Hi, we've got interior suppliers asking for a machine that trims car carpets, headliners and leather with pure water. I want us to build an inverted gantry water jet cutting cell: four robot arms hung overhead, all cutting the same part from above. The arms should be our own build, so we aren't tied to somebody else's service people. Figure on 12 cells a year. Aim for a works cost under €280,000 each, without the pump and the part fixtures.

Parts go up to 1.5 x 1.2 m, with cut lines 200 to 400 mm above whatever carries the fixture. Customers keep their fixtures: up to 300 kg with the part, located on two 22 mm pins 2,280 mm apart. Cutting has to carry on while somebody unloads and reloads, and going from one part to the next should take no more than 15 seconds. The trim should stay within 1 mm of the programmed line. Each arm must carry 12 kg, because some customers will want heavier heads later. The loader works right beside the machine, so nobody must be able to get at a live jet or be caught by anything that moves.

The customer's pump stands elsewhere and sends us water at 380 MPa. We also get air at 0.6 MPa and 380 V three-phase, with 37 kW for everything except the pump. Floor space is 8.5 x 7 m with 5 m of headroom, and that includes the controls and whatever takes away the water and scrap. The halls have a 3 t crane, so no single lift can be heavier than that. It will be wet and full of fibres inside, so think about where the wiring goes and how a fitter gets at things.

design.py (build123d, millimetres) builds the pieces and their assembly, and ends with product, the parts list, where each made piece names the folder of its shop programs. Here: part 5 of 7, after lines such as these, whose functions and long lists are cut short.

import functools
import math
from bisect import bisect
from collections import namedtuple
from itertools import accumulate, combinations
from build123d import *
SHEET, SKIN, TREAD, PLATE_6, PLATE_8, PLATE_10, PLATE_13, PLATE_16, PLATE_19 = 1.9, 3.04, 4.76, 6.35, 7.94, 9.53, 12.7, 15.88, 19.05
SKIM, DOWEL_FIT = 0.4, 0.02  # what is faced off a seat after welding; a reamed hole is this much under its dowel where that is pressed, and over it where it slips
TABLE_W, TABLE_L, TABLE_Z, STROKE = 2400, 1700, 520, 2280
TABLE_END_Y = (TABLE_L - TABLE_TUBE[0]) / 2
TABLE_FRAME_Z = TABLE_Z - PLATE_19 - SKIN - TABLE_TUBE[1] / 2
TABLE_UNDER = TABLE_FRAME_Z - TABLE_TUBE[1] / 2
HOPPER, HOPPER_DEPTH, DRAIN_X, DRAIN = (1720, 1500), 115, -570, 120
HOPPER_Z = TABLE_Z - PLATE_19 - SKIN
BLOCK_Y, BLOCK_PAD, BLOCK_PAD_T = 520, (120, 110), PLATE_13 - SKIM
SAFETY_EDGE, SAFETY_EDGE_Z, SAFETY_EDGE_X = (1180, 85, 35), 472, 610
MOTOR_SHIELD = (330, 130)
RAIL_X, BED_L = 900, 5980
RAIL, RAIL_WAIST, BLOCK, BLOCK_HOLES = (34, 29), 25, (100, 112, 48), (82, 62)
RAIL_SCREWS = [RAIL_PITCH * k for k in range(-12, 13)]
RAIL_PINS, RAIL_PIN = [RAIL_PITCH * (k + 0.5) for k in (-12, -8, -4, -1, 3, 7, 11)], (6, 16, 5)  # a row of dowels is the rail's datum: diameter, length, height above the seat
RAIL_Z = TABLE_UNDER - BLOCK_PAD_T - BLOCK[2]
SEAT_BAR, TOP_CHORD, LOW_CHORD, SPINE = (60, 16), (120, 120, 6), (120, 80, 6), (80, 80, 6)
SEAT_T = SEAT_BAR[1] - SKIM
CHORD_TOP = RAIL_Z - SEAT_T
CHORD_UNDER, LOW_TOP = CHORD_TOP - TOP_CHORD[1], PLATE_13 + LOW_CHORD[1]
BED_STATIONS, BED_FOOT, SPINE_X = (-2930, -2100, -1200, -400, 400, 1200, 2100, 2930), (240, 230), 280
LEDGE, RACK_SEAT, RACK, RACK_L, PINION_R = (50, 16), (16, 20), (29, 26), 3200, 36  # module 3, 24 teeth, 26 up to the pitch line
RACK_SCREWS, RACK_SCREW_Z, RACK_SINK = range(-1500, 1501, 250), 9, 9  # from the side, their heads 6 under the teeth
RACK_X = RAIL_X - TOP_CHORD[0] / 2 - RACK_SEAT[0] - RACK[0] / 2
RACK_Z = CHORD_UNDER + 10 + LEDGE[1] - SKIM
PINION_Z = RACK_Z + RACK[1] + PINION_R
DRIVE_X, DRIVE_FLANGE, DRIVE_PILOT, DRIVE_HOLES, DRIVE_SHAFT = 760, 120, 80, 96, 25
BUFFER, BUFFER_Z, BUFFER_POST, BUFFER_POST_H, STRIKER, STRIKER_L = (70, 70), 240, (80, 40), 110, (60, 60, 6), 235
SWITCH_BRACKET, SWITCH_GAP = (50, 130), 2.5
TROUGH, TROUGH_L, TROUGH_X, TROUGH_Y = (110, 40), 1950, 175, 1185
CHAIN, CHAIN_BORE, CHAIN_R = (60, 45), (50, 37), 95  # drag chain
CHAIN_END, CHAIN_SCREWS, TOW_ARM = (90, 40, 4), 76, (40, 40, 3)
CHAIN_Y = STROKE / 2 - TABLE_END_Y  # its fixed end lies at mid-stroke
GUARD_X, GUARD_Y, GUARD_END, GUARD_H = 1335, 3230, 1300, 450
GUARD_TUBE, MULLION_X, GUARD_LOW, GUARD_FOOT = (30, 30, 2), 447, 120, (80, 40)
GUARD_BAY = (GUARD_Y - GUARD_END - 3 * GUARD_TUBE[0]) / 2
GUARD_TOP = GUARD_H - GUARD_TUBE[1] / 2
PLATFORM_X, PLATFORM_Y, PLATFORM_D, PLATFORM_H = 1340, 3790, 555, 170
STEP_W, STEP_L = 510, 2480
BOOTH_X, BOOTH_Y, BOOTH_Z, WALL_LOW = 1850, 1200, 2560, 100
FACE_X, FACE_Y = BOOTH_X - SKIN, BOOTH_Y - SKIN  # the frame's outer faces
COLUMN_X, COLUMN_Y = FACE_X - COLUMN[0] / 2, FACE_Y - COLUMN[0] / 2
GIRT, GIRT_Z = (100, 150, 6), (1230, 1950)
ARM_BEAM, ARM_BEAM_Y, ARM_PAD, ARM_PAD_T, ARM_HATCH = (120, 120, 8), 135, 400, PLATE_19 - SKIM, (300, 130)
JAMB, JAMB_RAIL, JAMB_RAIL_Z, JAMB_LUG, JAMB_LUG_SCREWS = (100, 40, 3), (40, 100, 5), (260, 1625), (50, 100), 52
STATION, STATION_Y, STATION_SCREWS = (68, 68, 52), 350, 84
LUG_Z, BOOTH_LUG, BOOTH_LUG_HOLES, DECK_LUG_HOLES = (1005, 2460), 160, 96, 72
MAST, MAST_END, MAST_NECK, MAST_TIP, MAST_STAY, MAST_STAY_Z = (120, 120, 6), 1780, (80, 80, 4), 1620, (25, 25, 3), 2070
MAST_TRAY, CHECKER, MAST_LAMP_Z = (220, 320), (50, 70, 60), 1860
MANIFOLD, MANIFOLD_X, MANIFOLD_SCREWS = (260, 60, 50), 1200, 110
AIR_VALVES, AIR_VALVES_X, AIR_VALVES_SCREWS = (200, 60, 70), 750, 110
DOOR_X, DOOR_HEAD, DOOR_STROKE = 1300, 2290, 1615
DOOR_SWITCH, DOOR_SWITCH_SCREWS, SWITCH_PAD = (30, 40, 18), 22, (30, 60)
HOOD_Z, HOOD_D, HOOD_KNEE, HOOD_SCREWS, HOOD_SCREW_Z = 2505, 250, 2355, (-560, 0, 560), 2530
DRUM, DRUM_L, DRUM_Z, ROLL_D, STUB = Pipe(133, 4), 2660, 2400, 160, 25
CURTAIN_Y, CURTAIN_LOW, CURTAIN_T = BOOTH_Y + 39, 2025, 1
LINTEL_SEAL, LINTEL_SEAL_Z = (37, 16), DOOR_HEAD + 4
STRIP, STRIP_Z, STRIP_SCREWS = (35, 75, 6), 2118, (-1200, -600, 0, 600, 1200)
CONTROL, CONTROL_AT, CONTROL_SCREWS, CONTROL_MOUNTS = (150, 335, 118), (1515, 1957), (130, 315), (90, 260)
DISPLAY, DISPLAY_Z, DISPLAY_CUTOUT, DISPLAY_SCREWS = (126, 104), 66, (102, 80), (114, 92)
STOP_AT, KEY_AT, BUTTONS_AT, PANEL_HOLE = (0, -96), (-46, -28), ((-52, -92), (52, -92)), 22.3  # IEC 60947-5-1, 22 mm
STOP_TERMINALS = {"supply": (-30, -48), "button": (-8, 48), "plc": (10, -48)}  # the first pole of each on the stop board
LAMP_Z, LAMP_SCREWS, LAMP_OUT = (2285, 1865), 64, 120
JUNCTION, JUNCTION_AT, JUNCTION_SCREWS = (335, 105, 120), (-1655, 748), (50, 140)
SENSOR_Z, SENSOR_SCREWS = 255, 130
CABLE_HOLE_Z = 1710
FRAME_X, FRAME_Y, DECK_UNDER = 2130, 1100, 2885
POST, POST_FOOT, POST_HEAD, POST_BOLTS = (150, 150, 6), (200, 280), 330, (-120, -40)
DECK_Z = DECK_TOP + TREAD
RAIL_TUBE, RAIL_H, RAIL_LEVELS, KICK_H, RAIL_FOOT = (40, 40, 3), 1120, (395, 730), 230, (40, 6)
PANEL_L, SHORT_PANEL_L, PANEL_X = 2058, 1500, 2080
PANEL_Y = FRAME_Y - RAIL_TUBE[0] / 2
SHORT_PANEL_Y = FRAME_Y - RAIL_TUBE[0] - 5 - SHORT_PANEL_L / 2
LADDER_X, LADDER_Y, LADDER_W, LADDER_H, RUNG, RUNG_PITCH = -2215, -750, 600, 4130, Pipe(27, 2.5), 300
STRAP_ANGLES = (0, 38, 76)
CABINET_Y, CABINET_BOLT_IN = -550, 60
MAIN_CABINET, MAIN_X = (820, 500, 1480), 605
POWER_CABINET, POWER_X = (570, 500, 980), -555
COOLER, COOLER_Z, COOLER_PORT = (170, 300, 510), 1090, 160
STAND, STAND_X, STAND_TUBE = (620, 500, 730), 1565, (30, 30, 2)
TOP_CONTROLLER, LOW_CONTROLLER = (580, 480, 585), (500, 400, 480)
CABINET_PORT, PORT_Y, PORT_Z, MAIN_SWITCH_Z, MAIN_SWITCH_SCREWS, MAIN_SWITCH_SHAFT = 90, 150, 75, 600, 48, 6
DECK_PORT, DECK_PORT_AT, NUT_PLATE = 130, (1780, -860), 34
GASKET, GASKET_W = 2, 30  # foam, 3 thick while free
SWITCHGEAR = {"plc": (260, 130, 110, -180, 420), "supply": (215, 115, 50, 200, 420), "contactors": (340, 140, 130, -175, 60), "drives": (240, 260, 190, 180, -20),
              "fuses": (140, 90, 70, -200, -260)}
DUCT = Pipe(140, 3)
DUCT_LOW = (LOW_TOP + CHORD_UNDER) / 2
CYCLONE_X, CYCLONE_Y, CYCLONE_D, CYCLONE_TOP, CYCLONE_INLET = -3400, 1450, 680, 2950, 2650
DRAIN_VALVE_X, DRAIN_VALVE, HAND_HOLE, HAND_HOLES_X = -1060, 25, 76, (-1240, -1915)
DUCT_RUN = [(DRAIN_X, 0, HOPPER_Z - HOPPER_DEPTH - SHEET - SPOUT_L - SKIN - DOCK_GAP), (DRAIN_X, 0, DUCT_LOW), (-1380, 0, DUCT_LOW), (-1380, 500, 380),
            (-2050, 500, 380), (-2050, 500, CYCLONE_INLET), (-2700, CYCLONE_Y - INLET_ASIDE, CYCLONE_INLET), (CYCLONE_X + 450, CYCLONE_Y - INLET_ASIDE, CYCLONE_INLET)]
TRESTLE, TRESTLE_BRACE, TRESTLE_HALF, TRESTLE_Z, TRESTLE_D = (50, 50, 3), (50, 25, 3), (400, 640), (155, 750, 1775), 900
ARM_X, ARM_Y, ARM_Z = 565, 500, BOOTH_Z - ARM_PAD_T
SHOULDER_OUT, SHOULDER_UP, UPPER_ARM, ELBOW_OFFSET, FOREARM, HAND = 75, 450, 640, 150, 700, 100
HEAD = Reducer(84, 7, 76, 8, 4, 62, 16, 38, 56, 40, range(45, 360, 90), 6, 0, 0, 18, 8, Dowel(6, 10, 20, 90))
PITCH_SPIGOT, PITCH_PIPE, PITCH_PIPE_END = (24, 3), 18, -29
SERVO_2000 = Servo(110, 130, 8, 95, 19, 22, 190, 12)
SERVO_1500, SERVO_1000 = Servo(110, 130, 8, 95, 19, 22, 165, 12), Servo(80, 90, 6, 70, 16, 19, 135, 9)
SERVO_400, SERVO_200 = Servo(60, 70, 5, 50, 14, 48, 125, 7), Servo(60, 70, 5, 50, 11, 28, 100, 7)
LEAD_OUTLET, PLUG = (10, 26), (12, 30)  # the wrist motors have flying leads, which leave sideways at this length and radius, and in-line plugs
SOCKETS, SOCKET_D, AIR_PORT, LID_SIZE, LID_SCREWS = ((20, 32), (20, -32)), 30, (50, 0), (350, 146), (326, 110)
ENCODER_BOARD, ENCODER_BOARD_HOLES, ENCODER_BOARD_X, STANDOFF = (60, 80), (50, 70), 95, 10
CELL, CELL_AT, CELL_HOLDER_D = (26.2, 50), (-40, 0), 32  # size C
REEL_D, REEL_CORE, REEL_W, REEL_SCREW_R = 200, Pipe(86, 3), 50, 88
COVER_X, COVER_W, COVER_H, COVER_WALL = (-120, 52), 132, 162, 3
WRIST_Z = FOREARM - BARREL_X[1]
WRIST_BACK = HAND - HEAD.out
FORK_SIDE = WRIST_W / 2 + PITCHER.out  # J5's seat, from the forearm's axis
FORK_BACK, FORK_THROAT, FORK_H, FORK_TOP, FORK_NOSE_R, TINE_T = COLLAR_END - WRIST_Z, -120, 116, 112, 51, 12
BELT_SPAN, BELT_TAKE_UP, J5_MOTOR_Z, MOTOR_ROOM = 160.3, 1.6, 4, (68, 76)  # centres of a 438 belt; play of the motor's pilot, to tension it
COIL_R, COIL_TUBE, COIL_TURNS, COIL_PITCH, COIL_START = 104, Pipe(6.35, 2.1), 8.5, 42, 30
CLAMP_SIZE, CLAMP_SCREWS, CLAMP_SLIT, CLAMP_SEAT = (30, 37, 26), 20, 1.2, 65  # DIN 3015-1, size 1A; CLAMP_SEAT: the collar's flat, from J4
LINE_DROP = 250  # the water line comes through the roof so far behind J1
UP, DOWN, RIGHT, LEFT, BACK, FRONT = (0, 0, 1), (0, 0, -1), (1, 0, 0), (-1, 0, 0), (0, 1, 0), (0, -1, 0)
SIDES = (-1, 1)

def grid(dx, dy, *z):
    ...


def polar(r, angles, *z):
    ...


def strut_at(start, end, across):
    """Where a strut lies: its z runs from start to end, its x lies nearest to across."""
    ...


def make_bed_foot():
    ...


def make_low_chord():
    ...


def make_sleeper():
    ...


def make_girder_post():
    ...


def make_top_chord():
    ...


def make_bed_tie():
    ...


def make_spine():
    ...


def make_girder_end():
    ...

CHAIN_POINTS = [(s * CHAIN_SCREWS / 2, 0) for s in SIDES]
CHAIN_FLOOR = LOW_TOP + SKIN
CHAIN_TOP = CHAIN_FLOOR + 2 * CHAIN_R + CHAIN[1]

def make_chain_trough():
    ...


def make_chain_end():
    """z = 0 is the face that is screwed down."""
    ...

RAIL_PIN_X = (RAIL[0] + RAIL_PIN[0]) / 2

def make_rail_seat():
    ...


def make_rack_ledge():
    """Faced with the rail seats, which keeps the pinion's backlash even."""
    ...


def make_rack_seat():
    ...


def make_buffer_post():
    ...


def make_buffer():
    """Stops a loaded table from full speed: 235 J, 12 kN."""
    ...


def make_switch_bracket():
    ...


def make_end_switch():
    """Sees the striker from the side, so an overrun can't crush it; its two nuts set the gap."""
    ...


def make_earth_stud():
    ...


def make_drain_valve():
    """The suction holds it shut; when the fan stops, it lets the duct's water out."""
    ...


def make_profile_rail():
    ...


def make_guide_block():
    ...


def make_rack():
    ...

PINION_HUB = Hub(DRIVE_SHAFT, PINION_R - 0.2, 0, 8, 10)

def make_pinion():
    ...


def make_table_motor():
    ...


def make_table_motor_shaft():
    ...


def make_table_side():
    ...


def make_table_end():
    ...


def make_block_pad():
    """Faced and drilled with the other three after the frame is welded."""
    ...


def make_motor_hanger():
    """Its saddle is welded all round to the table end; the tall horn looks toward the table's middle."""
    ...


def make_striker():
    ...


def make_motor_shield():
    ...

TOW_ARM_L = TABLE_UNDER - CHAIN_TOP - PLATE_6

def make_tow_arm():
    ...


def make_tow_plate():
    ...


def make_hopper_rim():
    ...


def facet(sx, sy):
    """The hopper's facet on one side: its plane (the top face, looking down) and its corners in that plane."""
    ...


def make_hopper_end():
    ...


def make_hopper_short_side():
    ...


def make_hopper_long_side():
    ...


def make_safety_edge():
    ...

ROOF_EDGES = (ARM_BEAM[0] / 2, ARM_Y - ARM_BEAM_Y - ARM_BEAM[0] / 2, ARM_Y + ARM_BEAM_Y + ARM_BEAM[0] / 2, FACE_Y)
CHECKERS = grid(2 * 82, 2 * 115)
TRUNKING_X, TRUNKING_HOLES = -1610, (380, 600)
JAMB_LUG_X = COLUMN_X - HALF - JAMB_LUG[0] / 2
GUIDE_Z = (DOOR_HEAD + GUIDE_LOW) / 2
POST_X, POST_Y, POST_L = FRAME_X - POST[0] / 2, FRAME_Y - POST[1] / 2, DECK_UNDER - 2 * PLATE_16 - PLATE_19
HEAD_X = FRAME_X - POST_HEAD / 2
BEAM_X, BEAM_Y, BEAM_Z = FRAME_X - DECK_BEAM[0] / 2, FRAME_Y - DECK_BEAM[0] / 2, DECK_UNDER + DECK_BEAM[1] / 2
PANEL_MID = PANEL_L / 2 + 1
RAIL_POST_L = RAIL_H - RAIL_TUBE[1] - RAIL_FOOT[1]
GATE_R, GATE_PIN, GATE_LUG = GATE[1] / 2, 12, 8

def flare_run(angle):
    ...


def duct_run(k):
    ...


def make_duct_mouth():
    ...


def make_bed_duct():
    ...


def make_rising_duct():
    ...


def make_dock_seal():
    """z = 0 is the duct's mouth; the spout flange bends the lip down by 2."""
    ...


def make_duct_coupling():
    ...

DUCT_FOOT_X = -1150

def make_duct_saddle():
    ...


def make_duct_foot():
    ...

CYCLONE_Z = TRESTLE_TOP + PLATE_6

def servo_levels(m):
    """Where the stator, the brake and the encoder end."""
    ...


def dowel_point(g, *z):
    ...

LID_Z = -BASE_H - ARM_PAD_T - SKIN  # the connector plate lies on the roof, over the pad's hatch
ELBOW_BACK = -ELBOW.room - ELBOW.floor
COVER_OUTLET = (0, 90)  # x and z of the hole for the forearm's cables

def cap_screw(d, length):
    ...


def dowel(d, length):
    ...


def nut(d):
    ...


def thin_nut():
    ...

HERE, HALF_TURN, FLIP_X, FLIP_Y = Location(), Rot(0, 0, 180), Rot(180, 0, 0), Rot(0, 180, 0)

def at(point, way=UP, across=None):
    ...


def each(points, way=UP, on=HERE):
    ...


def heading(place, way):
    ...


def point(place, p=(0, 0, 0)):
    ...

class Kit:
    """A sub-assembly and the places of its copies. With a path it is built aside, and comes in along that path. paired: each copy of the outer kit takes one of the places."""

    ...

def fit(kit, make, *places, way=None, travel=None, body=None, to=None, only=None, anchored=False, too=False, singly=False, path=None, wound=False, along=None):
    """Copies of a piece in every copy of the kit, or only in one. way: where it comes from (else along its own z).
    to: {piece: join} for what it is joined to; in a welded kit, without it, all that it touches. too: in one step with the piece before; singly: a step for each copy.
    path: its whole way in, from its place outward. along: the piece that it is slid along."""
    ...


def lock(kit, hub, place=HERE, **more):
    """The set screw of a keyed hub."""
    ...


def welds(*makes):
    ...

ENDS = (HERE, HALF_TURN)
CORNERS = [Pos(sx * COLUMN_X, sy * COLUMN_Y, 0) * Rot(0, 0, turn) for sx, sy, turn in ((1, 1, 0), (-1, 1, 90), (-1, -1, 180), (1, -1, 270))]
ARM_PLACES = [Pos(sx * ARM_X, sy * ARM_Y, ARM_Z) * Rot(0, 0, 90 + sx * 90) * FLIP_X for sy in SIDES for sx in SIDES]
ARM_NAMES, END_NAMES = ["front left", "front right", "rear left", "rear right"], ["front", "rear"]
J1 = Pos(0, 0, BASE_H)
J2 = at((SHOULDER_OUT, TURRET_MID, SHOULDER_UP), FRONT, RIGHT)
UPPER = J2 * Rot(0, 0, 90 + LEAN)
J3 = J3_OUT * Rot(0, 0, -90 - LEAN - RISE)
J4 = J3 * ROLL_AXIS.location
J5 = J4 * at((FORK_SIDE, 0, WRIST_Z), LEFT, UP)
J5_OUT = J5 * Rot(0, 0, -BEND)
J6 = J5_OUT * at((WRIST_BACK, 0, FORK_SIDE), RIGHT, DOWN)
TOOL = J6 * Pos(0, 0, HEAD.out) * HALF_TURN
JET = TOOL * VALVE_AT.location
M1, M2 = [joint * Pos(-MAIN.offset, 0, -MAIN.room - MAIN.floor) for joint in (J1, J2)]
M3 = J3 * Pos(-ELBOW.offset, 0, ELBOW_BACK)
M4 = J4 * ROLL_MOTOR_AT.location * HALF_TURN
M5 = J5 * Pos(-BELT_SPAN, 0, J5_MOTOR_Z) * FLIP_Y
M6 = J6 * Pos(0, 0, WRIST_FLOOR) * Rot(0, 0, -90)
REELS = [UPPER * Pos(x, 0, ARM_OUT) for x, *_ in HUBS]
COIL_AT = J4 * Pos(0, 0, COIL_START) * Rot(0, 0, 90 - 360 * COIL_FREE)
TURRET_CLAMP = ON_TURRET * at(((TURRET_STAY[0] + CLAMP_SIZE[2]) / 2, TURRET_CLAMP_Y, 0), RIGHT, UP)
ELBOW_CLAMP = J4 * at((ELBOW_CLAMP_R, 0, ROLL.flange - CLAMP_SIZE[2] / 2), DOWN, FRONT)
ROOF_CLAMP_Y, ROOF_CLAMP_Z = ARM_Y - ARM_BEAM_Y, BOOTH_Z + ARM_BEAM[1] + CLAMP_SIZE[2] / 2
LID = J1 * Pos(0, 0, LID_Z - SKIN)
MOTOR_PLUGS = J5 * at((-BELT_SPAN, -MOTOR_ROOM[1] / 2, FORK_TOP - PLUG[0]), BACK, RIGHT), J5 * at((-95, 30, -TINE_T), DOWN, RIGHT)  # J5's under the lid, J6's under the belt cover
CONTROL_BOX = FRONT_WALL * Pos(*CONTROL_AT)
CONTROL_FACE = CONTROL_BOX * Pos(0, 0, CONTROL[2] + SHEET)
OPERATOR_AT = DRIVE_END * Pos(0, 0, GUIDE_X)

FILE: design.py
DOOR_SWITCH_AT = at((-DOOR_X, SWITCH_PAD[0] / 2 - FACE_Y, STRIP_Z + (STRIP[1] + DOOR_SWITCH[2]) / 2 - DOOR_STROKE), RIGHT, BACK)
JAMB_LUG_Y = JAMB_RAIL[0] + PLATE_10 - FACE_Y
STATIONS = [at((s * (FACE_X - GIRT[1]), STATION_Y, GIRT_Z[0]), (-s, 0, 0), (0, -s, 0)) for s in SIDES]
CHAINS = [Pos(TROUGH_X, 0, CHAIN_FLOOR) * end * Pos(0, -CHAIN_Y, 0) for end in ENDS]
TABLES = [Pos(0, s * STROKE, 0) for s in SIDES]
BLOCKS = [Pos(x, y, 0) for x, y in grid(2 * RAIL_X, 2 * BLOCK_Y)]
TABLE_DRIVES = [at((DRIVE_X, s * (STROKE - TABLE_END_Y), PINION_Z), RIGHT, BACK) for s in SIDES]
STROKE_ENDS = [(-s * SPINE_X, y, k) for s in SIDES for y, k in ((s * (STROKE - TABLE_END_Y), s), (-s * TABLE_END_Y, -s))]  # where a striker stops, and its way
BUFFERS = [Pos(x, y, 0) * Rot(0, 0, 90 - 90 * k) * Pos(0, STRIKER[1] / 2 + BUFFER[1], 0) for x, y, k in STROKE_ENDS]
SWITCH_SEATS = [Pos(x, y, BUFFER_Z) * Rot(0, 0, 180 * (x < 0)) * Pos(SPINE[0] / 2, 0, 0) for x, y, _ in STROKE_ENDS]
END_SWITCHES = [seat * at(((STRIKER[0] - SPINE[0]) / 2 + SWITCH_GAP, 0, 0), LEFT) for seat in SWITCH_SEATS]
AIR_VALVES_AT = Pos(AIR_VALVES_X, 0, BOOTH_Z + ARM_BEAM[1])
MAIN_AT, POWER_AT, STAND_AT = [Pos(x, CABINET_Y, DECK_Z) for x in (MAIN_X, POWER_X, STAND_X)]
GEAR_Y = 30 - MAIN_CABINET[1] / 2
GEAR_FACE = MAIN_AT * at((0, GEAR_Y, MAIN_CABINET[2] / 2), BACK, LEFT)
GEAR_AT = {name: GEAR_FACE * Pos(-x, z) for name, (*_, x, z) in SWITCHGEAR.items()}
MAIN_SWITCH_AT = at((MAIN_CABINET[0] / 2, PORT_Y, MAIN_SWITCH_Z), RIGHT, BACK)
EARTH_STUDS = {"gear plate": at((0, GEAR_Y, 250), BACK), "power cabinet": Pos(150, 215, TREAD), "deck": Pos(1125, -620, DECK_Z),
               "main cover": at((250, -SHEET, 250 - MAIN_CABINET[2] / 2), FRONT), "power cover": at((170, -SHEET, 320 - POWER_CABINET[2] / 2), FRONT),
               "booth": Pos(1650, -ARM_Y - ARM_BEAM_Y, BOOTH_Z + ARM_BEAM[1]), "bed": Pos(-SPINE_X, -1050, LOW_TOP + SPINE[1])}
POST_SCREWS = [(sx * (HEAD_X + x), sy * POST_Y, PLATE_16 + POST_L) for sx in SIDES for sy in SIDES for x in POST_BOLTS]
CYCLONE_AT = Pos(CYCLONE_X, CYCLONE_Y, CYCLONE_Z)
RAIL_PANELS = [*[end * Pos(s * PANEL_MID, -PANEL_Y, DECK_Z) for end in ENDS for s in SIDES], Pos(PANEL_X, 0, DECK_Z) * Rot(0, 0, 90)]
SHORT_PANEL = Pos(-PANEL_X, SHORT_PANEL_Y, DECK_Z) * Rot(0, 0, -90)
GATE_AT = Pos(RAIL_TUBE[0] / 2 + GATE_R - PANEL_X, RAIL_TUBE[0] / 2 + GATE_R - PANEL_Y, DECK_Z)
TRESTLE_FRAMES = [Pos(0, s * TRESTLE_D / 2, 0) * turn for s in SIDES for turn in ENDS]
GUARD_MID = GUARD_X - GUARD_TUBE[0] / 2
GUARD_POSTS = [GUARD_TUBE[0] / 2 - GUARD_Y + k * (GUARD_BAY + GUARD_TUBE[0]) for k in range(3)]
MESH_X, MESH_Z = 885, (GUARD_LOW + GUARD_TOP) / 2
LIFT, THROUGH_DOOR = [(0, 0, 600)], [(0, 0, 70), (0, 600, 0)]


def spout_up(depth):
    return Pos(DRAIN_X, 0, -HOPPER_DEPTH - depth)


def rail_posts(length):
    return [Pos(k * (length - RAIL_TUBE[0]) / 2, 0, RAIL_FOOT[1] + RAIL_POST_L / 2) for k in (-1, 0, 1)]


def knee_rails(length):
    return [Pos(s * (length - RAIL_TUBE[0]) / 4, 0, z) for s in SIDES for z in RAIL_LEVELS]


def cabinet_front(size, out):
    return Pos(0, size[1] / 2 + out, size[2] / 2)


MAIN_COVER_AT, POWER_COVER_AT = MAIN_AT * cabinet_front(MAIN_CABINET, PLATE_6 + GASKET + SHEET), POWER_AT * cabinet_front(POWER_CABINET, PLATE_6 + SHEET)


def jamb_lug(corner, z):
    """On the inner side of that corner's leg or column, behind the jamb rail."""
    sx, sy = (math.copysign(1, v) for v in tuple(corner.position)[:2])
    return Pos(sx * JAMB_LUG_X, -sy * JAMB_LUG_Y, z) * Rot(0, 0, 90 + 90 * sy)


def dowel_in(g, joint):
    return joint * Pos(dowel_point(g, g.out - g.dowel.length / 2))


def flare_straps(k):
    angle = STRAP_ANGLES[k]
    return [strut_at(*flare_run(angle)), strut_at(*flare_run(-angle)) * FLIP_Y][:1 + bool(angle)]


# ---- Cables, hoses and high-pressure lines
CURTAIN_RUN = [(0, CURTAIN_T - CURTAIN_Y, z) for z in (LINTEL_SEAL_Z + 1.5, STRIP_Z + STRIP[1] / 2)]
ON_ROOF, OVER_BEAMS = BOOTH_Z + 25, BOOTH_Z + ARM_BEAM[1] + 20
BLACK, GREY, ORANGE, RED, TUBING = "black rubber", "#9a9ca0 plastic", "#d86a18 plastic", "#c82828 plastic", "polished stainless steel"
AIR, EARTH = "#3c78d0 plastic", "#8cb828 plastic"
TRIM_POSES = [(0, 15, 65, 0, 50, 0), (22, 0, 58, 20, 50, 30), (-22, 22, 68, -20, 38, -30), (0, 10, 45, 0, 35, 0)]


def links_of(arm):
    return ["cell", *[f"{arm} {link}" for link in ("turret", "upper arm", "elbow", "forearm", "wrist", "flange")]]


def cable(d, finish, *runs):
    """runs: (body, place, points). A run in the cell's own coordinates is laid straight, with bends of five diameters' radius;
    any other hangs free, and heads at each point along the shorter of its two legs, eased toward the longer."""
    spots = [(body, Vector(point(place, p)), place is HERE) for body, place, points in runs for p in points]
    legs = [b - a for (_, a, _), (_, b, _) in zip(spots, spots[1:])]
    through = []
    for n, ((body, p, laid), before, after) in enumerate(zip(spots, legs[:1] + legs, legs + legs[-1:])):
        turn = math.radians(before.get_angle(after))
        if laid and turn > 0.01:
            setback = min(5 * d * math.tan(turn / 2) + d, before.length * (0.95 if n == 1 else 0.48), after.length * (0.95 if n == len(legs) - 1 else 0.48))
            through += [(body, p - before.normalized() * setback, before), (body, p + after.normalized() * setback, after)]
        else:
            through.append((body, p, before / before.length ** 2 + after / after.length ** 2))
    return {"d": d, "finish": finish, "through": [[body, [round(v, 2) for v in p], [round(v, 4) for v in way.normalized()]] for body, p, way in through]}


def spiral(radii, heights, start, turns, step=60):
    """Points on turns about z, from the first radius and height to the second."""
    count = round(abs(turns) * 360 / step)
    return [polar(radii[0] + (radii[1] - radii[0]) * k / count, [start + 360 * turns * k / count], heights[0] + (heights[1] - heights[0]) * k / count)[0] for k in range(count + 1)]


def socket_of(m, lead=25):
    """The way into a servo motor's socket, in the motor's coordinates."""
    z = sum(servo_levels(m)[1:]) / 2
    return [(0, m.size / 2 - 1 + out, z) for out in (lead, 0)]


def arm_cables(arm, place):
    base, turret, upper, elbow, forearm, wrist, flange = [lambda frame, *points, body=body: (body, place * frame, points) for body in links_of(arm)]
    plug, signal = [(x, y, LID_Z + 11) for x, y in SOCKETS]
    fork_1, fork_2, fork_3, fork_4, fork_5 = (8, 14, -170), (6, -50, -150), (4, 30, -135), (5, 105, -148), (-10, 0, 290)
    to_shoulder = [base(J1, plug, (16, 26, -215), fork_1, (0, 0, -90), (0, 0, -60)), turret(J1, (0, 0, 40), (0, 0, 76)), turret(J2, (-77, -102, -68), (-62, -96, -120), fork_2)]
    to_elbow = [turret(J2, fork_2, (6, -10, -125), (0, 0, -75), (0, 0, -60)),
                upper(UPPER, (0, 0, 45), (0, 0, 62), (35, 3, 95), (140, 22, 92), (300, 44, 90), (450, 37, 90), (UPPER_ARM - 35, 3, 95), (UPPER_ARM, 0, 62), (UPPER_ARM, 0, 45)),
                elbow(J3, (0, 0, -55), (0, 0, -95), fork_3, *[(COVER_OUTLET[0], COVER_W / 2 + k, ELBOW_BACK - COVER_OUTLET[1]) for k in (-10, 8)], fork_4)]
    to_wrist = [elbow(J3, fork_4, (4, ELBOW_OFFSET - 8, -108), (14, ELBOW_OFFSET, -72)), elbow(J4, (0, 0, -135), (0, 0, -115), (0, 0, -75)), forearm(J4, (0, 0, 40), (0, 0, 60), fork_5)]
    fork_side = -BELT_SPAN - MOTOR_ROOM[0] / 2
    into_fork = lambda s: [forearm(J4, fork_5), forearm(J5, (FORK_BACK - 2, 12 * s, FORK_SIDE), (fork_side + 1, 19 * s, FORK_SIDE))]
    plug_end = lambda k, s, inward=1: forearm(MOTOR_PLUGS[k], *[(s * (PLUG[1] / 2 + out), 0, PLUG[0] / 2 + 1) for out in (3, 0)][::inward])
    lead = [(LEAD_OUTLET[0] / 2 + out, LEAD_OUTLET[1], sum(servo_levels(SERVO_200)[1:]) / 2) for out in (3, 0)]
    roof = point(place, (-LINE_DROP, 0, 0))[:2]
    clamped = [(s * (CLAMP_SIZE[0] / 2 + out), 0, 0) for s in SIDES for out in (0, 3)[::s]]
    reel_r, reel_z = REEL_SCREW_R - 8, (SKIN + 7, SKIN + REEL_W - 5)
    coil_end = 360 * COIL_TURNS
    wrist_coil = spiral((COIL_R, COIL_R + 8), (COIL_START + COIL_TURNS * COIL_PITCH, WRIST_Z - 10), coil_end, 3)
    head_coil = spiral((COIL_R + 8, 75), (25 - WRIST_BACK, HEAD.out), coil_end + 60, 2.25)  # ends on the side of the valve's inlet
    side = math.copysign(1, place.position.X)
    outlet = (MANIFOLD_X + side * 50 + math.copysign(25, place.position.Y), math.copysign(MANIFOLD[1] / 2, place.position.Y), BOOTH_Z + ARM_BEAM[1] + MANIFOLD[2] / 2)
    air_out, union = point(AIR_VALVES_AT, (side * 40, math.copysign(AIR_VALVES[1] / 2, place.position.Y), 25)), point(place * LID, (*AIR_PORT, -8))
    return [
        cable(16, BLACK, *to_shoulder),
        cable(13, BLACK, *to_elbow),
        cable(9, BLACK, *to_wrist),
        cable(10, BLACK, base(J1, signal, (16, -24, -215), fork_1)),
        cable(4, AIR, ("cell", HERE, [air_out, (air_out[0], 5 * air_out[1], air_out[2]), (*union[:2], air_out[2]), union])),
        cable(4, AIR, base(J1, (*AIR_PORT, LID_Z + 15), (42, 4, -225), fork_1)),  # from here to the elbow it runs in the loom's sleeve
        cable(9, BLACK, base(J1, fork_1, (0, 70, -165), (-45, 105, -195)), base(M1, *socket_of(SERVO_1500))),
        cable(9, BLACK, turret(J2, fork_2, (12, 30, -175), (-25, 92, -225)), turret(M2, *socket_of(SERVO_2000))),
        cable(7, BLACK, elbow(J3, fork_3, (-25, 52, -160)), elbow(M3, *socket_of(SERVO_1000, 12))),
        cable(7, BLACK, elbow(J3, fork_4, (35, 114, -215)), elbow(M4, *socket_of(SERVO_400))),
        cable(5, BLACK, *into_fork(-1), forearm(J5, (fork_side + 9, -30, 57), (-BELT_SPAN - 5, -34, 60), (-BELT_SPAN + 20, -33, 68), (-BELT_SPAN + 29, -30, 86)), plug_end(0, 1)),
        cable(5, BLACK, plug_end(0, -1, -1), forearm(J5, (-BELT_SPAN - 30, -16, 99), (-BELT_SPAN - 29, 8, 96)), forearm(M5, *lead)),
        cable(5, BLACK, *into_fork(1), forearm(J5, (fork_side + 8, 31, 42), (-BELT_SPAN - 6, 34, 20), (-BELT_SPAN - 2, 34, 4), (-BELT_SPAN + 1, 33.5, -TINE_T), (-BELT_SPAN + 16, 32, -21)), plug_end(1, -1)),
        cable(5, BLACK, plug_end(1, 1, -1), forearm(J5, (-60, 29, -22), (-40, 16, -32), (-12, 0, -41), (0, 0, PITCH_PIPE_END)),
              wrist(J5_OUT, (0, 0, -5), (0, 2, 12)), wrist(J6, (34, -2, -WRIST_BACK - 10), (34, -12, -83), (32, -24, -101), (28, -19, -113)), wrist(M6, *lead)),
        cable(3, RED, base(J1, (*CELL_AT, LID_Z + 11), (CELL_AT[0] + 12, 0, LID_Z + 28), (60, 12, LID_Z + 36), (ENCODER_BOARD_X, 20, LID_Z + 34), (ENCODER_BOARD_X, 25, LID_Z + STANDOFF + 10))),
        cable(4, GREY, base(J1, signal, (35, -32, -225), (ENCODER_BOARD_X - 12, -32, -225), (ENCODER_BOARD_X - 12, -32, LID_Z + STANDOFF + 10))),
        cable(4, GREY, base(J1, (ENCODER_BOARD_X + 10, -32, LID_Z + STANDOFF + 10), (ENCODER_BOARD_X + 5, -30, -220), fork_1)),
        cable(COIL_TUBE.d, TUBING, ("cell", HERE, [outlet, (outlet[0], 5 * outlet[1], outlet[2]), (roof[0], math.copysign(ROOF_CLAMP_Y - 100, roof[1]), ROOF_CLAMP_Z), (*roof, ROOF_CLAMP_Z), (*roof, ARM_Z - 60)]),
              base(HERE, *spiral((235, 205), (100, 200), 210, 3.5)), turret(J2, (85, -238, -190), (70, -185, -208), (63, -143, -160)), turret(TURRET_CLAMP, *clamped), turret(J2, (60, -142, 30), (50, -142, 100), (46, -92, 148)),
              upper(REELS[0], *spiral((reel_r, reel_r), reel_z, 180, 5.25), (150, -20, 30), (300, 70, 20), (480, 40, 20)),
              upper(REELS[1], *spiral((reel_r, reel_r), reel_z[::-1], 90, -13 / 3)), elbow(J4, (193, 72, -70), (191, 55, -17)), elbow(ELBOW_CLAMP, *clamped), elbow(J4, (181, -56, 2), (148, -74, 14), (118, -60, 24)),
              forearm(COIL_AT, (COIL_R + 2, -30, -2), (COIL_R, 0, 0))),
        cable(COIL_TUBE.d, TUBING, forearm(J4, *wrist_coil), wrist(J6, *head_coil[:-2]), flange(J6, *head_coil[-2:]),
              flange(JET, (-100, -65, 25), (-95, -30, 35), (-60, -2, 42), (-46, 0, 42), (-34, 0, 42))),
        cable(4, GREY, elbow(J3, fork_4, (60, 215, -135)), elbow(J4, (0, -100, -30)), forearm(J4, *spiral((82, 80), (50, 270), -90, 0.4, 36), (0, 76, 420)), wrist(J6, (0, 72, -110), (0, 66, -30)),
              flange(JET, (0, -60, 150), (0, -15, 180), (0, 0, 160), (0, 0, 146))),
    ]

def cell_cables():
    fixed = lambda *points: ("cell", HERE, points)
    port_y, port_z, lane_x, lane_y = CABINET_Y + PORT_Y, DECK_Z + PORT_Z, MAIN_X + MAIN_CABINET[0] / 2 + 110, DECK_PORT_AT[1] - 20
    stud = lambda name, on=HERE: [point(on * EARTH_STUDS[name], (0, 0, z)) for z in (20, 60)]

    def terminal(name, k):
        """From under a unit on the gear plate out into the cabinet."""
        u, v, z = point(GEAR_AT[name], (8 * k - 45, -SWITCHGEAR[name][1] / 2, 30))
        return [(u, v, z), (u, v, z - 90), (u, port_y - 110, z - 130)]

    def outlet(k, side=1):
        """As the k-th cable through a side wall of the main cabinet."""
        a, b = polar(22, [30 * k])[0]
        return [(MAIN_X + side * x, port_y + a, port_z + b) for x in (310, lane_x - MAIN_X + a)]

    def over_roof(k, *onward):
        """Down through the deck at its front right corner, and along the booth's roof to above the next point."""
        a, b = polar(40, [30 * k])[0]
        (x, y), (u, v) = (DECK_PORT_AT[0] + a, DECK_PORT_AT[1] + b), onward[0][:2]
        z, corner = (ON_ROOF, (u, y)) if v < -ROOF_EDGES[2] else (OVER_BEAMS, (x, v))
        return [(x, y, port_z + 40), (x, y, z), *[(*corner, z)] * (min(abs(u - x), abs(v - y)) > 80), *[(u, v, z)] * (abs(onward[0][2] - z) > 1), *onward]

    def onto_roof(k, *onward):
        x, _, z = outlet(k)[1]
        return [*outlet(k), (x, lane_y, z), (DECK_PORT_AT[0] - 200, lane_y, z), *over_roof(k, *onward)]

    def feed(name, k, *onward):
        return fixed(*terminal(name, k), *onto_roof(k, *onward))

    def column(end, side, k, z):
        """Down a booth column, and out through its end wall at z."""
        x = side * COLUMN_X
        return [point(end, p) for p in ((x + 15 * k - 30, -COLUMN_Y, z + 130), (x, -COLUMN_Y, z), (x, -BOOTH_Y, z))]

    def stop_terminal(name):
        """Out of a terminal block, over the stop board's nearer edge."""
        x, y = STOP_TERMINALS[name]
        return [(x, y + math.copysign(out, y), 21) for out in (5, 10)]

    gland_x, gland_y, gland_z = CONTROL_AT[0] + 20, -BOOTH_Y - 60, CONTROL_AT[1] - CONTROL[1] / 2
    cores = [(gland_x - CONTROL_AT[0], y - CONTROL[1] / 2, -BOOTH_Y - gland_y) for y in (15, 20)]  # where the cable's sheath ends in the control box
    contact = lambda x, y: [(x, y, CONTROL[2] + SHEET - z) for z in (50, 47)]
    behind, controller_z, manifold_z = CABINET_Y + STAND[1] / 2 + 100, DECK_Z + STAND[2] + 120, BOOTH_Z + ARM_BEAM[1] + MANIFOLD[2] / 2
    to_controller = lambda x: [(lane_x, behind, port_z), (x, behind, port_z), (x, behind, controller_z), (x, CABINET_Y + TOP_CONTROLLER[1] / 2, controller_z)]
    transformer = lambda x, k: [(POWER_X + x, CABINET_Y + 85, DECK_Z + 180), (POWER_X + x, port_y + 20, DECK_Z + 180), (POWER_X + 200, port_y + 14 * k, port_z), (POWER_X + 400, port_y + 14 * k, port_z)]
    switch = lambda s: [point(MAIN_AT * MAIN_SWITCH_AT, (0, s * y, -35)) for y in (40, 170)]
    air_in, fan_z = point(AIR_VALVES_AT, (AIR_VALVES[0] / 2, 0, 45)), CYCLONE_TOP + 250
    beside_wall = lambda y, z: [(BOOTH_X + 60, y, z), (BOOTH_X + 60, y, 8), (FRAME_X, y - 280, 8)]
    lines = [
        cable(28, BLACK, fixed(*switch(-1), *onto_roof(6, (BOOTH_X + 60, 880, OVER_BEAMS - 200), (BOOTH_X + 60, 880, 15), (FRAME_X, 700, 15)))),
        cable(22, BLACK, fixed(*switch(1), *terminal("contactors", 0)[::-1])),
        *[cable(d, BLACK, fixed(*terminal(a, k), *terminal(b, k)[::-1]))
          for d, k, a, b in ((10, 2, "contactors", "drives"), (7, 4, "contactors", "supply"), (7, 6, "supply", "fuses"), (7, 5, "fuses", "plc"), (7, 8, "plc", "drives"), (7, 10, "plc", "contactors"))],
        cable(8, BLACK, fixed(*terminal("contactors", 12), *[point(MAIN_AT, (MAIN_CABINET[0] / 2 - x, 40, COOLER_Z - COOLER[2] / 4)) for x in (120, 0)])),
        cable(22, BLACK, fixed(*terminal("contactors", 1), *outlet(0, -1), *transformer(0, 1)[::-1])),
        cable(22, BLACK, fixed(*transformer(125, -1), (POWER_X + 400, lane_y, port_z), (lane_x, lane_y, port_z), *to_controller(STAND_X))),
        cable(16, BLACK, fixed(*to_controller(STAND_X + 120)[:1:-1], (STAND_X + 120, behind, DECK_Z + 300), (STAND_X + 120, CABINET_Y + LOW_CONTROLLER[1] / 2, DECK_Z + 300))),
        cable(8, GREY, fixed(*terminal("plc", 1), *outlet(1), *to_controller(STAND_X - 25))),
        cable(18, BLACK, feed("contactors", 3, (300 - BOOTH_X, 780, OVER_BEAMS), (-BOOTH_X - 100, 780, CYCLONE_INLET + 90), (CYCLONE_X + 500, CYCLONE_Y - 350, CYCLONE_INLET + 90), (CYCLONE_X, CYCLONE_Y - 480, fan_z), (CYCLONE_X, CYCLONE_Y - 185, fan_z))),
        cable(9, BLACK, feed("contactors", 5, (300 - BOOTH_X, 810, OVER_BEAMS), (-BOOTH_X - 100, 810, CYCLONE_INLET + 90), (-FRAME_X - 150, 900, CYCLONE_INLET + 90),
                             (CYCLONE_X + 600, CYCLONE_Y + 250, CYCLONE_INLET + 90), *[point(CYCLONE_AT, (x, 250, -680)) for x in (600, 65)])),
        cable(10, GREY, feed("plc", 7, (BOOTH_X + 60, 740, OVER_BEAMS - 200), *beside_wall(740, OVER_BEAMS - 200)[1:])),  # to the pump
        cable(7, GREY, feed("plc", 4, (0, -150, OVER_BEAMS + 60), (0, 0, OVER_BEAMS + 60), (0, 0, MAST_LAMP_Z), (0, -MAST[1] / 2, MAST_LAMP_Z))),
        *[cable(4, BLACK, fixed((0, 0, MAST_LAMP_Z + 70), (x / 12, y / 12, MAST_END), (x / 12, y / 12, MAST_TIP - 30), (x, y, MAST_TIP - 30), (x, y, MAST_TIP - PLATE_10))) for x, y in CHECKERS],
        cable(8, GREY, feed("plc", 3, (AIR_VALVES_X, -200, OVER_BEAMS + 35), point(AIR_VALVES_AT, (0, -AIR_VALVES[1] / 2, 55)))),
        cable(10, AIR, fixed(air_in, (air_in[0] + 80, 0, air_in[2]), (air_in[0] + 80, 820, air_in[2]), *beside_wall(820, air_in[2]))),
        cable(COIL_TUBE.d * 1.5, TUBING, fixed((MANIFOLD_X + MANIFOLD[0] / 2, 0, manifold_z), (BOOTH_X + 60, 0, manifold_z), *beside_wall(780, manifold_z))),
        cable(7, EARTH, fixed(*stud("gear plate", MAIN_AT), *outlet(3, -1), *transformer(0, 0)[:1:-1], *stud("power cabinet", POWER_AT)[::-1])),
        cable(7, EARTH, fixed(*stud("gear plate", MAIN_AT), *outlet(9), *stud("deck")[::-1])),
        cable(7, EARTH, fixed(*stud("gear plate", MAIN_AT), *onto_roof(8, stud("booth")[0]))),
        cable(5, EARTH, fixed(*stud("gear plate", MAIN_AT), point(MAIN_AT, (125, 0, 120)), *stud("main cover", MAIN_COVER_AT)[::-1])),
        cable(5, EARTH, fixed(*stud("power cabinet", POWER_AT), *stud("power cover", POWER_COVER_AT)[::-1])),
    ]
    for n, place in enumerate(ARM_PLACES):
        for k, (x, y) in enumerate(SOCKETS):
            start = (STAND_X + 110 + 22 * n, CABINET_Y - LOW_CONTROLLER[1] / 2, port_z + 40 + 20 * k)
            lines.append(cable(16 - 4 * k, GREY, fixed(start, (start[0], start[1] - 60, start[2]), *over_roof(3 * n + k + 0.5, point(place * LID, (x, y, -24))))))
    on_sleepers, over_spine, across = LOW_TOP + 12, LOW_TOP + SPINE[1] + 12, 650
    for n, (name, end, s) in enumerate(zip(END_NAMES, ENDS, SIDES)):
        (motor_x, motor_y, _), box = point(TABLE_DRIVES[n], (0, 0, -230)), end * CONTROL_BOX
        door_x, door_y, door_z = point(end * OPERATOR_AT, (0, HOOD_Z + 5 - DRUM_Z, 70))
        to_box = [point(end, p) for p in ((COLUMN_X, gland_y, CABLE_HOLE_Z), (gland_x, gland_y, CABLE_HOLE_Z - 55), (gland_x, gland_y, gland_z))]
        to_bed = [point(end, p) for p in ((TRUNKING_X, -BOOTH_Y - 30, JUNCTION_AT[1] - JUNCTION[1] / 2), (TRUNKING_X, -BOOTH_Y - 30, 50), (-1420, -BOOTH_Y - 30, 50), (-1250, -across, 50),
                                          (-RAIL_X - 130, -across, on_sleepers), (80 - RAIL_X, -across, on_sleepers), (180 - RAIL_X, -across, over_spine))]
        to_middle = [*to_bed, (s * 400, s * across, over_spine), (s * 400, s * 110, over_spine)]
        low, high = CHAIN_FLOOR + CHAIN[1] / 2, CHAIN_TOP - CHAIN[1] / 2
        into_chain = lambda x: [(TROUGH_X + x, s * 110, over_spine), (TROUGH_X + x, s * (CHAIN_Y - 110), low)]
        in_chain = lambda x: [(body, Pos(TROUGH_X + x, y, z), [(0, way * s * k, 0) for k in (-20, 0, 20)]) for body, y, z, way in (("cell", s * CHAIN_Y, low, 1), (f"{name} table", motor_y, high, -1))]
        on_table = lambda *points: (f"{name} table", HERE, points)
        out_of_chain = lambda x: (TROUGH_X + x, motor_y - s * 150, high)
        edge_y, under = [s * (STROKE + k * (TABLE_L / 2 + 40)) for k in SIDES], TABLE_UNDER - 10
        edge_x, frame_y = SAFETY_EDGE_X - SAFETY_EDGE[0] / 2, [s * (STROKE + k * (TABLE_END_Y - 75)) for k in SIDES]
        switch_x, switch_y, switch_z = point(end * DOOR_SWITCH_AT, (0, -DOOR_SWITCH[1] / 2, PLATE_6 + DOOR_SWITCH[2] / 2))
        gland = [point(STATIONS[n], (0, -STATION[1] / 2 - y, PLATE_8 + 26)) for y in (18, 80)]
        lines += [
            cable(14, BLACK, feed("plc", 2, *column(end, 1, 2, CABLE_HOLE_Z), *to_box, point(box, cores[0]))),
            *[cable(4, GREY, ("cell", box, [*cores, (STOP_TERMINALS[name][0], -90, 28), *stop_terminal(name)[::-1]])) for name in ("supply", "plc")],
            cable(3, GREY, ("cell", box, [*stop_terminal("button"), (-6, 74, 34), (-4, 62, 66), (-2, -42, 46), *contact(*STOP_AT)])),
            *[cable(3, GREY, ("cell", box, [*cores, ((x + 3 * cores[0][0]) / 4, -128, 52), (x, y - 16, 52), *contact(x, y)])) for x, y in (KEY_AT, *BUTTONS_AT)],
            cable(5, GREY, ("cell", box, [*cores, (cores[0][0], DISPLAY_Z - 35, 55), *[(cores[0][0], DISPLAY_Z, CONTROL[2] + SHEET - z) for z in (33, 30)]])),
            *[cable(6, BLACK, feed("plc", 10 + k, *column(end, -1, k, z))) for k, z in enumerate(LAMP_Z)],
            *[cable(6, BLACK, feed("plc", 5, *column(end, side, 3, SENSOR_Z))) for side in SIDES],
            cable(10, BLACK, feed("drives", 7, (door_x, s * (COLUMN_Y - 120), ON_ROOF), (door_x, door_y, ON_ROOF), (door_x, door_y, door_z))),
            cable(14, GREY, feed("drives", 9, *column(end, -1, 2, JUNCTION_AT[1]))),
            cable(10, GREY, feed("plc", 9, *column(end, -1, 1, JUNCTION_AT[1]))),
            cable(5, BLACK, fixed((switch_x, switch_y, switch_z), (switch_x, switch_y, 50), *to_bed[2::-1])),
            cable(7, BLACK, fixed(*gland, (s * (FACE_X - 10), STATION_Y, gland[1][2] - 40), (s * (FACE_X - 10), STATION_Y, 50), *to_bed[3::-1])),
            cable(CHAIN_BORE[1] - 1, BLACK, *in_chain(0)),
            cable(12, ORANGE, fixed(*to_middle, *into_chain(8)), *in_chain(8), on_table(out_of_chain(8), (motor_x, motor_y - s * 150, PINION_Z), (motor_x, motor_y - s * 55, PINION_Z))),
            cable(8, RED, fixed(*to_middle, *into_chain(-8)), *in_chain(-8), on_table(out_of_chain(-8), (0, motor_y - s * 150, under - 30), (0, edge_y[0], SAFETY_EDGE_Z))),
            cable(5, RED, on_table((0, edge_y[0], SAFETY_EDGE_Z), (0, edge_y[0], under), (0, frame_y[0], under), (-RAIL_X - 100, frame_y[0], under),
                                   (-RAIL_X - 100, frame_y[1], under), (0, frame_y[1], under), (0, edge_y[1], under), (0, edge_y[1], SAFETY_EDGE_Z))),
            *[cable(5, RED, on_table((-edge_x, y, SAFETY_EDGE_Z), (edge_x, y, SAFETY_EDGE_Z))) for y in edge_y],
            cable(1, "#e8901a fabric", ("cell", end, CURTAIN_RUN[:1]), (f"{name} door", end, CURTAIN_RUN[1:])),
        ]
        for switch_at in END_SWITCHES[2 * n:2 * n + 2]:
            tail, (x, y, z) = point(switch_at, (0, 0, -60)), point(switch_at, (0, 0, -95))
            lines.append(cable(5, BLACK, fixed(tail, (x, y, z), (x, y, on_sleepers), (x, s * 110 + math.copysign(120, y - s * 110), on_sleepers), (x, s * 110, over_spine), *to_middle[::-1])))
        if end is HERE:
            lines.append(cable(7, EARTH, fixed(*to_bed, (-SPINE_X - 200, -across, over_spine), *stud("bed")[::-1])))
    return lines


if __name__ == "__main__":
    site = Kit("site")
    ends = Kit("end", ENDS, names=END_NAMES)
    bed = Kit("bed", path=LIFT, welded=True)
    tables = Kit("table", TABLES, body="table", names=END_NAMES)
    carriages = Kit("carriage", into=tables, path=LIFT, welded=True)
    hoppers = Kit("hopper", [Pos(0, 0, HOPPER_Z)], into=tables, path=LIFT, welded=True)
    drives = Kit("table drive", [table.inverse() * drive for table, drive in zip(TABLES, TABLE_DRIVES)], into=carriages, paired=True)
    tows = Kit("tow", [Pos(TROUGH_X, -s * TABLE_END_Y, CHAIN_TOP) * FLIP_X for s in SIDES], into=carriages, paired=True)
    gearmotors = Kit("gearmotor", into=drives, path=[(0, 0, -80)])
    legs = Kit("leg", CORNERS, path=LIFT, welded=True)
    portal = Kit("portal", path=[(0, 0, 2000)], welded=True)
    splices = Kit("splice", CORNERS)
    ducts = Kit("duct", welded=True)
    arms = Kit("arm", ARM_PLACES, path=[(0, 0, 450)], names=ARM_NAMES)
    lids = Kit("connector plate", [arm * LID for arm in ARM_PLACES], path=[(0, 0, -200)])
    motors_1 = Kit("J1 motor", [M1], into=arms, path=[(0, 0, -260)])
    motors_2 = Kit("J2 motor", [M2], into=arms, path=[(0, 0, -100)], body="turret")
    elbows = Kit("elbow", into=arms, path=[heading(J3, (0, 0, -100))], body="elbow")
    motors_3 = Kit("J3 motor", [M3], into=elbows, path=[(0, 0, -100)])
    motors_4 = Kit("J4 motor", [M4], into=elbows, path=[(0, 0, -100)])
    forks = Kit("fork", into=arms, path=[heading(J4, (0, 0, 150))], body="forearm")
    base_corners = Kit("base corner", [arm * Rot(0, 0, turn) for arm in ARM_PLACES for turn in range(0, 360, 90)])
    motors_5 = Kit("J5 motor", [M5], into=forks, path=[(0, 0, -150)])
    wrists = Kit("wrist", into=arms, path=[heading(J5, (0, 0, 150))], body="wrist")
    motors_6 = Kit("J6 motor", [M6], into=wrists, path=[(0, 0, -130)])
    heads = Kit("cutting head", into=arms, body="flange")
    brackets = Kit("head bracket", [TOOL], into=heads, path=[(0, 0, 30)])
    reels = Kit("reel", REELS, into=arms, path=[(0, 0, 100)], body="upper arm", welded=True)
    end_walls = Kit("end wall", into=ends, path=[(0, -200, 0)], welded=True)
    side_walls = Kit("side wall", into=ends, path=[(200, 0, 0)])
    door_sides = Kit("door side", [Pos(0, -CURTAIN_Y, GUIDE_Z) * end for end in ENDS], into=ends)
    chains = Kit("drag chain", CHAINS, names=END_NAMES)
    curtains = Kit("curtain", into=ends, path=[(0, 0, 600)], body="door")
    drums = Kit("drum", into=ends, path=[(0, -400, 0)], body="door drum")
    drum_cores = Kit("drum core", into=drums, path=LIFT, welded=True)
    booth_lugs = Kit("booth lug", [Pos(s * COLUMN_X, -FACE_Y - PLATE_16, z) for s in SIDES for z in LUG_Z], into=ends, path=[(0, -100, 0)], welded=True)
    panel = Kit("control panel", [CONTROL_FACE], into=ends, path=[(0, 0, 100)])
    posts = Kit("post", [Pos(sx * POST_X, sy * POST_Y, 0) * Rot(0, 0, 90 - 90 * sx) for sx in SIDES for sy in SIDES], path=[(400, 0, 0)], welded=True)
    deck = Kit("deck", path=LIFT, welded=True)
    deck_lugs = Kit("deck lug", [Pos(s * BEAM_X, -FRAME_Y - PLATE_16, BEAM_Z) for s in SIDES], into=ends, path=[(0, -100, 0)], welded=True)
    rails = Kit("rail panel", RAIL_PANELS, path=[(0, 0, 1200)], welded=True)
    short_rail = Kit("short rail panel", [SHORT_PANEL], path=[(0, 0, 1200)], welded=True)
    ladder = Kit("ladder", [Pos(LADDER_X, LADDER_Y, 0)], path=[(-600, 0, 0)], welded=True)
    main_cabinet = Kit("main cabinet", [MAIN_AT], path=[(0, 0, 1500)], welded=True)
    power_cabinet = Kit("power cabinet", [POWER_AT], path=[(0, 0, 1500)], welded=True)
    stand = Kit("stand", [STAND_AT], path=[(0, 0, 1500)], welded=True)
    stand_sides = Kit("stand side", [STAND_AT * end for end in ENDS])
    main_cover = Kit("main cover", [MAIN_COVER_AT], path=[(0, 100, 0)], welded=True)
    power_cover = Kit("power cover", [POWER_COVER_AT], path=[(0, 100, 0)], welded=True)
    gate = Kit("gate", [GATE_AT], names=["ladder"])
    guards = Kit("guard", into=ends, path=[(0, 0, 10), (0, -2500, 0)], welded=True)
    platforms = Kit("platform", [Pos(0, PLATFORM_D / 2 - PLATFORM_Y, 0)], into=ends, path=LIFT, welded=True)
    steps = Kit("side step", [Pos(s * (PLATFORM_X + 2 + STEP_W / 2), STEP_L / 2 - PLATFORM_Y, 0) for s in SIDES], into=ends, path=[(0, -2500, 0)], welded=True)
    trestle = Kit("trestle", [Pos(CYCLONE_X, CYCLONE_Y, 0)], path=[(-1000, 0, 0)], welded=True)

    assembly = Compound(children=[
        # Track bed
        *fit(bed, make_low_chord, Pos(-RAIL_X, 0, LOW_TOP - LOW_CHORD[1] / 2)),  # Low chord
        *fit(bed, make_sleeper, *[Pos(0, y, LOW_TOP - LOW_CHORD[1] / 2) for y in BED_STATIONS]),  # Sleeper
        *fit(bed, make_low_chord, Pos(RAIL_X, 0, LOW_TOP - LOW_CHORD[1] / 2), way=RIGHT),  # Low chord
        *fit(bed, make_bed_foot, *[Pos(s * RAIL_X, y, 0) for s in SIDES for y in BED_STATIONS], way=DOWN, anchored=True, to=welds(make_low_chord)),  # Bed foot
        *fit(bed, make_girder_post, *[Pos(s * RAIL_X, y, (LOW_TOP + CHORD_UNDER) / 2) for s in SIDES for y in BED_STATIONS], to=welds(make_low_chord)),  # Girder post
        *fit(bed, make_top_chord, *[Pos(s * RAIL_X, 0, (CHORD_TOP + CHORD_UNDER) / 2) for s in SIDES]),  # Top chord
        *fit(bed, make_rail_seat, *[Pos(s * RAIL_X, 0, CHORD_TOP + SEAT_T / 2) for s in SIDES]),  # Rail seat
        *fit(bed, make_rack_ledge, Pos(RAIL_X - (TOP_CHORD[0] + LEDGE[0]) / 2, 0, RACK_Z - (LEDGE[1] - SKIM) / 2), way=LEFT),  # Rack ledge
        *fit(bed, make_rack_seat, Pos(RACK_X + (RACK[0] + RACK_SEAT[0]) / 2, 0, RACK_Z + RACK_SEAT[1] / 2), way=LEFT, to=welds(make_top_chord)),  # Rack seat
        *fit(bed, make_spine, *[Pos(s * SPINE_X, 0, LOW_TOP + SPINE[1] / 2) for s in SIDES]),  # Spine
        *fit(bed, make_bed_tie, *[Pos(0, s * BED_STATIONS[-1], (CHORD_TOP + CHORD_UNDER) / 2) for s in SIDES], to=welds(make_top_chord)),  # Bed tie
        *fit(bed, make_girder_end, *[end * Pos(s * RAIL_X, -BED_L / 2, PLATE_13) for end in ENDS for s in SIDES], to=welds(make_low_chord, make_top_chord)),  # Girder end
        *fit(bed, make_chain_trough, *[Pos(TROUGH_X, 0, LOW_TOP) * end * Pos(0, -TROUGH_Y, 0) for end in ENDS], travel=400, to=welds(make_sleeper)),  # Chain trough
        *fit(bed, make_buffer_post, *[place * Pos(0, BUFFER_POST[1] / 2, LOW_TOP + SPINE[1] + BUFFER_POST_H / 2) for place in BUFFERS]),  # Buffer post
        *fit(bed, make_switch_bracket, *[seat * Pos(0, 0, (SWITCH_BRACKET[0] - SWITCH_BRACKET[1]) / 2) for seat in SWITCH_SEATS]),  # Switch bracket
        *fit(bed, make_earth_stud, EARTH_STUDS["bed"]),  # Earth stud
        *fit(bed, dowel(*RAIL_PIN[:2]), *[Pos(s * RAIL_X + RAIL_PIN_X, y, RAIL_Z + RAIL_PIN[2] - RAIL_PIN[1]) for s in SIDES for y in RAIL_PINS], to={make_rail_seat: "press"}),  # Dowel 6x16
        *fit(site, make_buffer, *[place * at((0, 0, BUFFER_Z), FRONT) for place in BUFFERS], travel=45),  # Buffer
        *fit(site, make_end_switch, *END_SWITCHES, travel=60),  # End switch
        *fit(site, thin_nut(), *[seat * at((0, 0, 0), LEFT) for seat in SWITCH_SEATS], travel=15),  # Thin nut M12x1
        *fit(site, thin_nut(), *[seat * at((PLATE_6, 0, 0), RIGHT) for seat in SWITCH_SEATS], travel=55),  # Thin nut M12x1
        *fit(site, make_profile_rail, *[Pos(s * RAIL_X, 0, RAIL_Z) for s in SIDES]),  # Profile rail
        *fit(tables, make_guide_block, *[place * Pos(0, 0, RAIL_Z) for place in BLOCKS], too=True),  # Guide block
        *fit(site, cap_screw(8, 30), *[Pos(s * RAIL_X, y, RAIL_Z + RAIL[1] - 12) for s in SIDES for y in RAIL_SCREWS]),  # Cap screw M8x30
        *fit(site, make_rack, Pos(RACK_X, 0, RACK_Z)),  # Rack
        *fit(site, cap_screw(8, 35), *each([(RACK_X - RACK[0] / 2 + RACK_SINK, y, RACK_Z + RACK_SCREW_Z) for y in RACK_SCREWS], LEFT)),  # Cap screw M8x35
        *fit(chains, make_chain_end, travel=450),  # Chain end
        *fit(chains, cap_screw(5, 16), *[Pos(x, y, CHAIN_END[2]) for x, y in CHAIN_POINTS]),  # Cap screw M5x16
        *fit(chains, nut(5), *each([(x, y, -SKIN) for x, y in CHAIN_POINTS], DOWN), travel=15),  # Nut M5
        # Suction duct in the bed
        *fit(ducts, make_duct_foot, Pos(DUCT_FOOT_X, 0, 0), anchored=True),  # Duct foot
        *fit(ducts, make_duct_saddle, Pos(DUCT_FOOT_X - PLATE_6 / 2, 0, TREAD)),  # Duct saddle
        *fit(ducts, make_bed_duct, strut_at(*duct_run(1)), travel=1000),  # Bed duct
        *fit(ducts, make_duct_mouth, strut_at(*duct_run(0)), way=UP),  # Duct mouth
        *fit(ducts, make_rising_duct, strut_at(*duct_run(2))),  # Rising duct
        *fit(ducts, make_dock_seal, Pos(DUCT_RUN[0]), to={make_duct_mouth: "press"}),  # Dock seal
        *fit(ducts, make_drain_valve, at((DRAIN_VALVE_X, 0, DUCT_LOW - DUCT.d / 2), DOWN), travel=10, to={make_bed_duct: "press"}),  # Drain valve
        *fit(ducts, make_duct_coupling, Pos(HAND_HOLES_X[0], *DUCT_RUN[1][1:]), wound=True, to={make_bed_duct: "clamp"}),  # Duct coupling
        # Tables
        *fit(carriages, make_table_end, Pos(0, -TABLE_END_Y, TABLE_FRAME_Z)),  # Table end
        *fit(carriages, make_table_side, *[Pos(s * RAIL_X, 0, TABLE_FRAME_Z) for s in SIDES]),  # Table side
        *fit(carriages, make_table_end, Pos(0, TABLE_END_Y, TABLE_FRAME_Z), way=BACK),  # Table end
        *fit(carriages, make_block_pad, *[place * Pos(0, 0, TABLE_UNDER - BLOCK_PAD_T) for place in BLOCKS], way=DOWN),  # Block pad
        *fit(carriages, make_motor_hanger, Pos(DRIVE_X, TABLE_END_Y, PINION_Z), way=DOWN, only=0),  # Motor hanger
        *fit(carriages, make_motor_hanger, Pos(DRIVE_X + PLATE_19, -TABLE_END_Y, PINION_Z) * HALF_TURN, way=DOWN, only=1),  # Motor hanger
        *fit(carriages, make_striker, Pos(SPINE_X, TABLE_END_Y, TABLE_UNDER - STRIKER_L / 2), way=DOWN, only=0),  # Striker
        *fit(carriages, make_striker, Pos(-SPINE_X, -TABLE_END_Y, TABLE_UNDER - STRIKER_L / 2), way=DOWN, only=1),  # Striker
        *[copy for n, s in enumerate(SIDES) for copy in fit(carriages, make_motor_shield, Pos(DRIVE_X - MOTOR_SHIELD[0] / 2, -s * TABLE_END_Y, PINION_Z + DRIVE_FLANGE / 2 + 2), way=LEFT, travel=20, only=n)],  # Motor shield
        *[copy for n, s in enumerate(SIDES) for copy in fit(carriages, make_tow_arm, Pos(TROUGH_X, -s * TABLE_END_Y, TABLE_UNDER - TOW_ARM_L / 2), way=DOWN, only=n)],  # Tow arm
        *[copy for n, s in enumerate(SIDES) for copy in fit(carriages, make_tow_plate, Pos(TROUGH_X, -s * TABLE_END_Y, CHAIN_TOP), way=DOWN, only=n)],  # Tow plate
        *fit(carriages, make_safety_edge, *[end * Pos(s * SAFETY_EDGE_X, TABLE_L / 2, SAFETY_EDGE_Z) for end in ENDS for s in SIDES], to={make_table_end: "glue"}),  # Safety edge
        *fit(tows, make_chain_end),  # Chain end
        *fit(tows, cap_screw(5, 10), *[Pos(x, y, CHAIN_END[2]) for x, y in CHAIN_POINTS]),  # Cap screw M5x10
        *fit(gearmotors, make_table_motor),  # Table motor
        *fit(gearmotors, make_table_motor_shaft, body="pinion", too=True),  # Table motor shaft
        *fit(gearmotors, make_pinion, Pos(0, 0, RACK_X - DRIVE_X), body="pinion"),  # Pinion
        *lock(gearmotors, PINION_HUB, Pos(0, 0, RACK_X - DRIVE_X), body="pinion"),  # Set screw M8x10
        *[copy for s in SIDES for copy in fit(drives, cap_screw(8, 25), *each([p for p in grid(DRIVE_HOLES, DRIVE_HOLES, -12) if s * p[0] > 0], DOWN), path=[(0, 0, -35), (s * 150, 0, 0)])],  # Cap screw M8x25
        *fit(tables, cap_screw(10, 25), *[place * Pos(p) for place in BLOCKS for p in grid(*BLOCK_HOLES, TABLE_UNDER)]),  # Cap screw M10x25
        *fit(hoppers, make_hopper_rim),  # Hopper rim
        *fit(hoppers, make_hopper_end, facet(0, -1)[0].location),  # Hopper end
        *fit(hoppers, make_hopper_short_side, facet(-1, 0)[0].location),  # Hopper short side

        *fit(hoppers, make_hopper_end, facet(0, 1)[0].location * Pos(0, 0, SKIN) * FLIP_X, way=DOWN),  # Hopper end
        *fit(hoppers, make_hopper_long_side, facet(1, 0)[0].location),  # Hopper long side
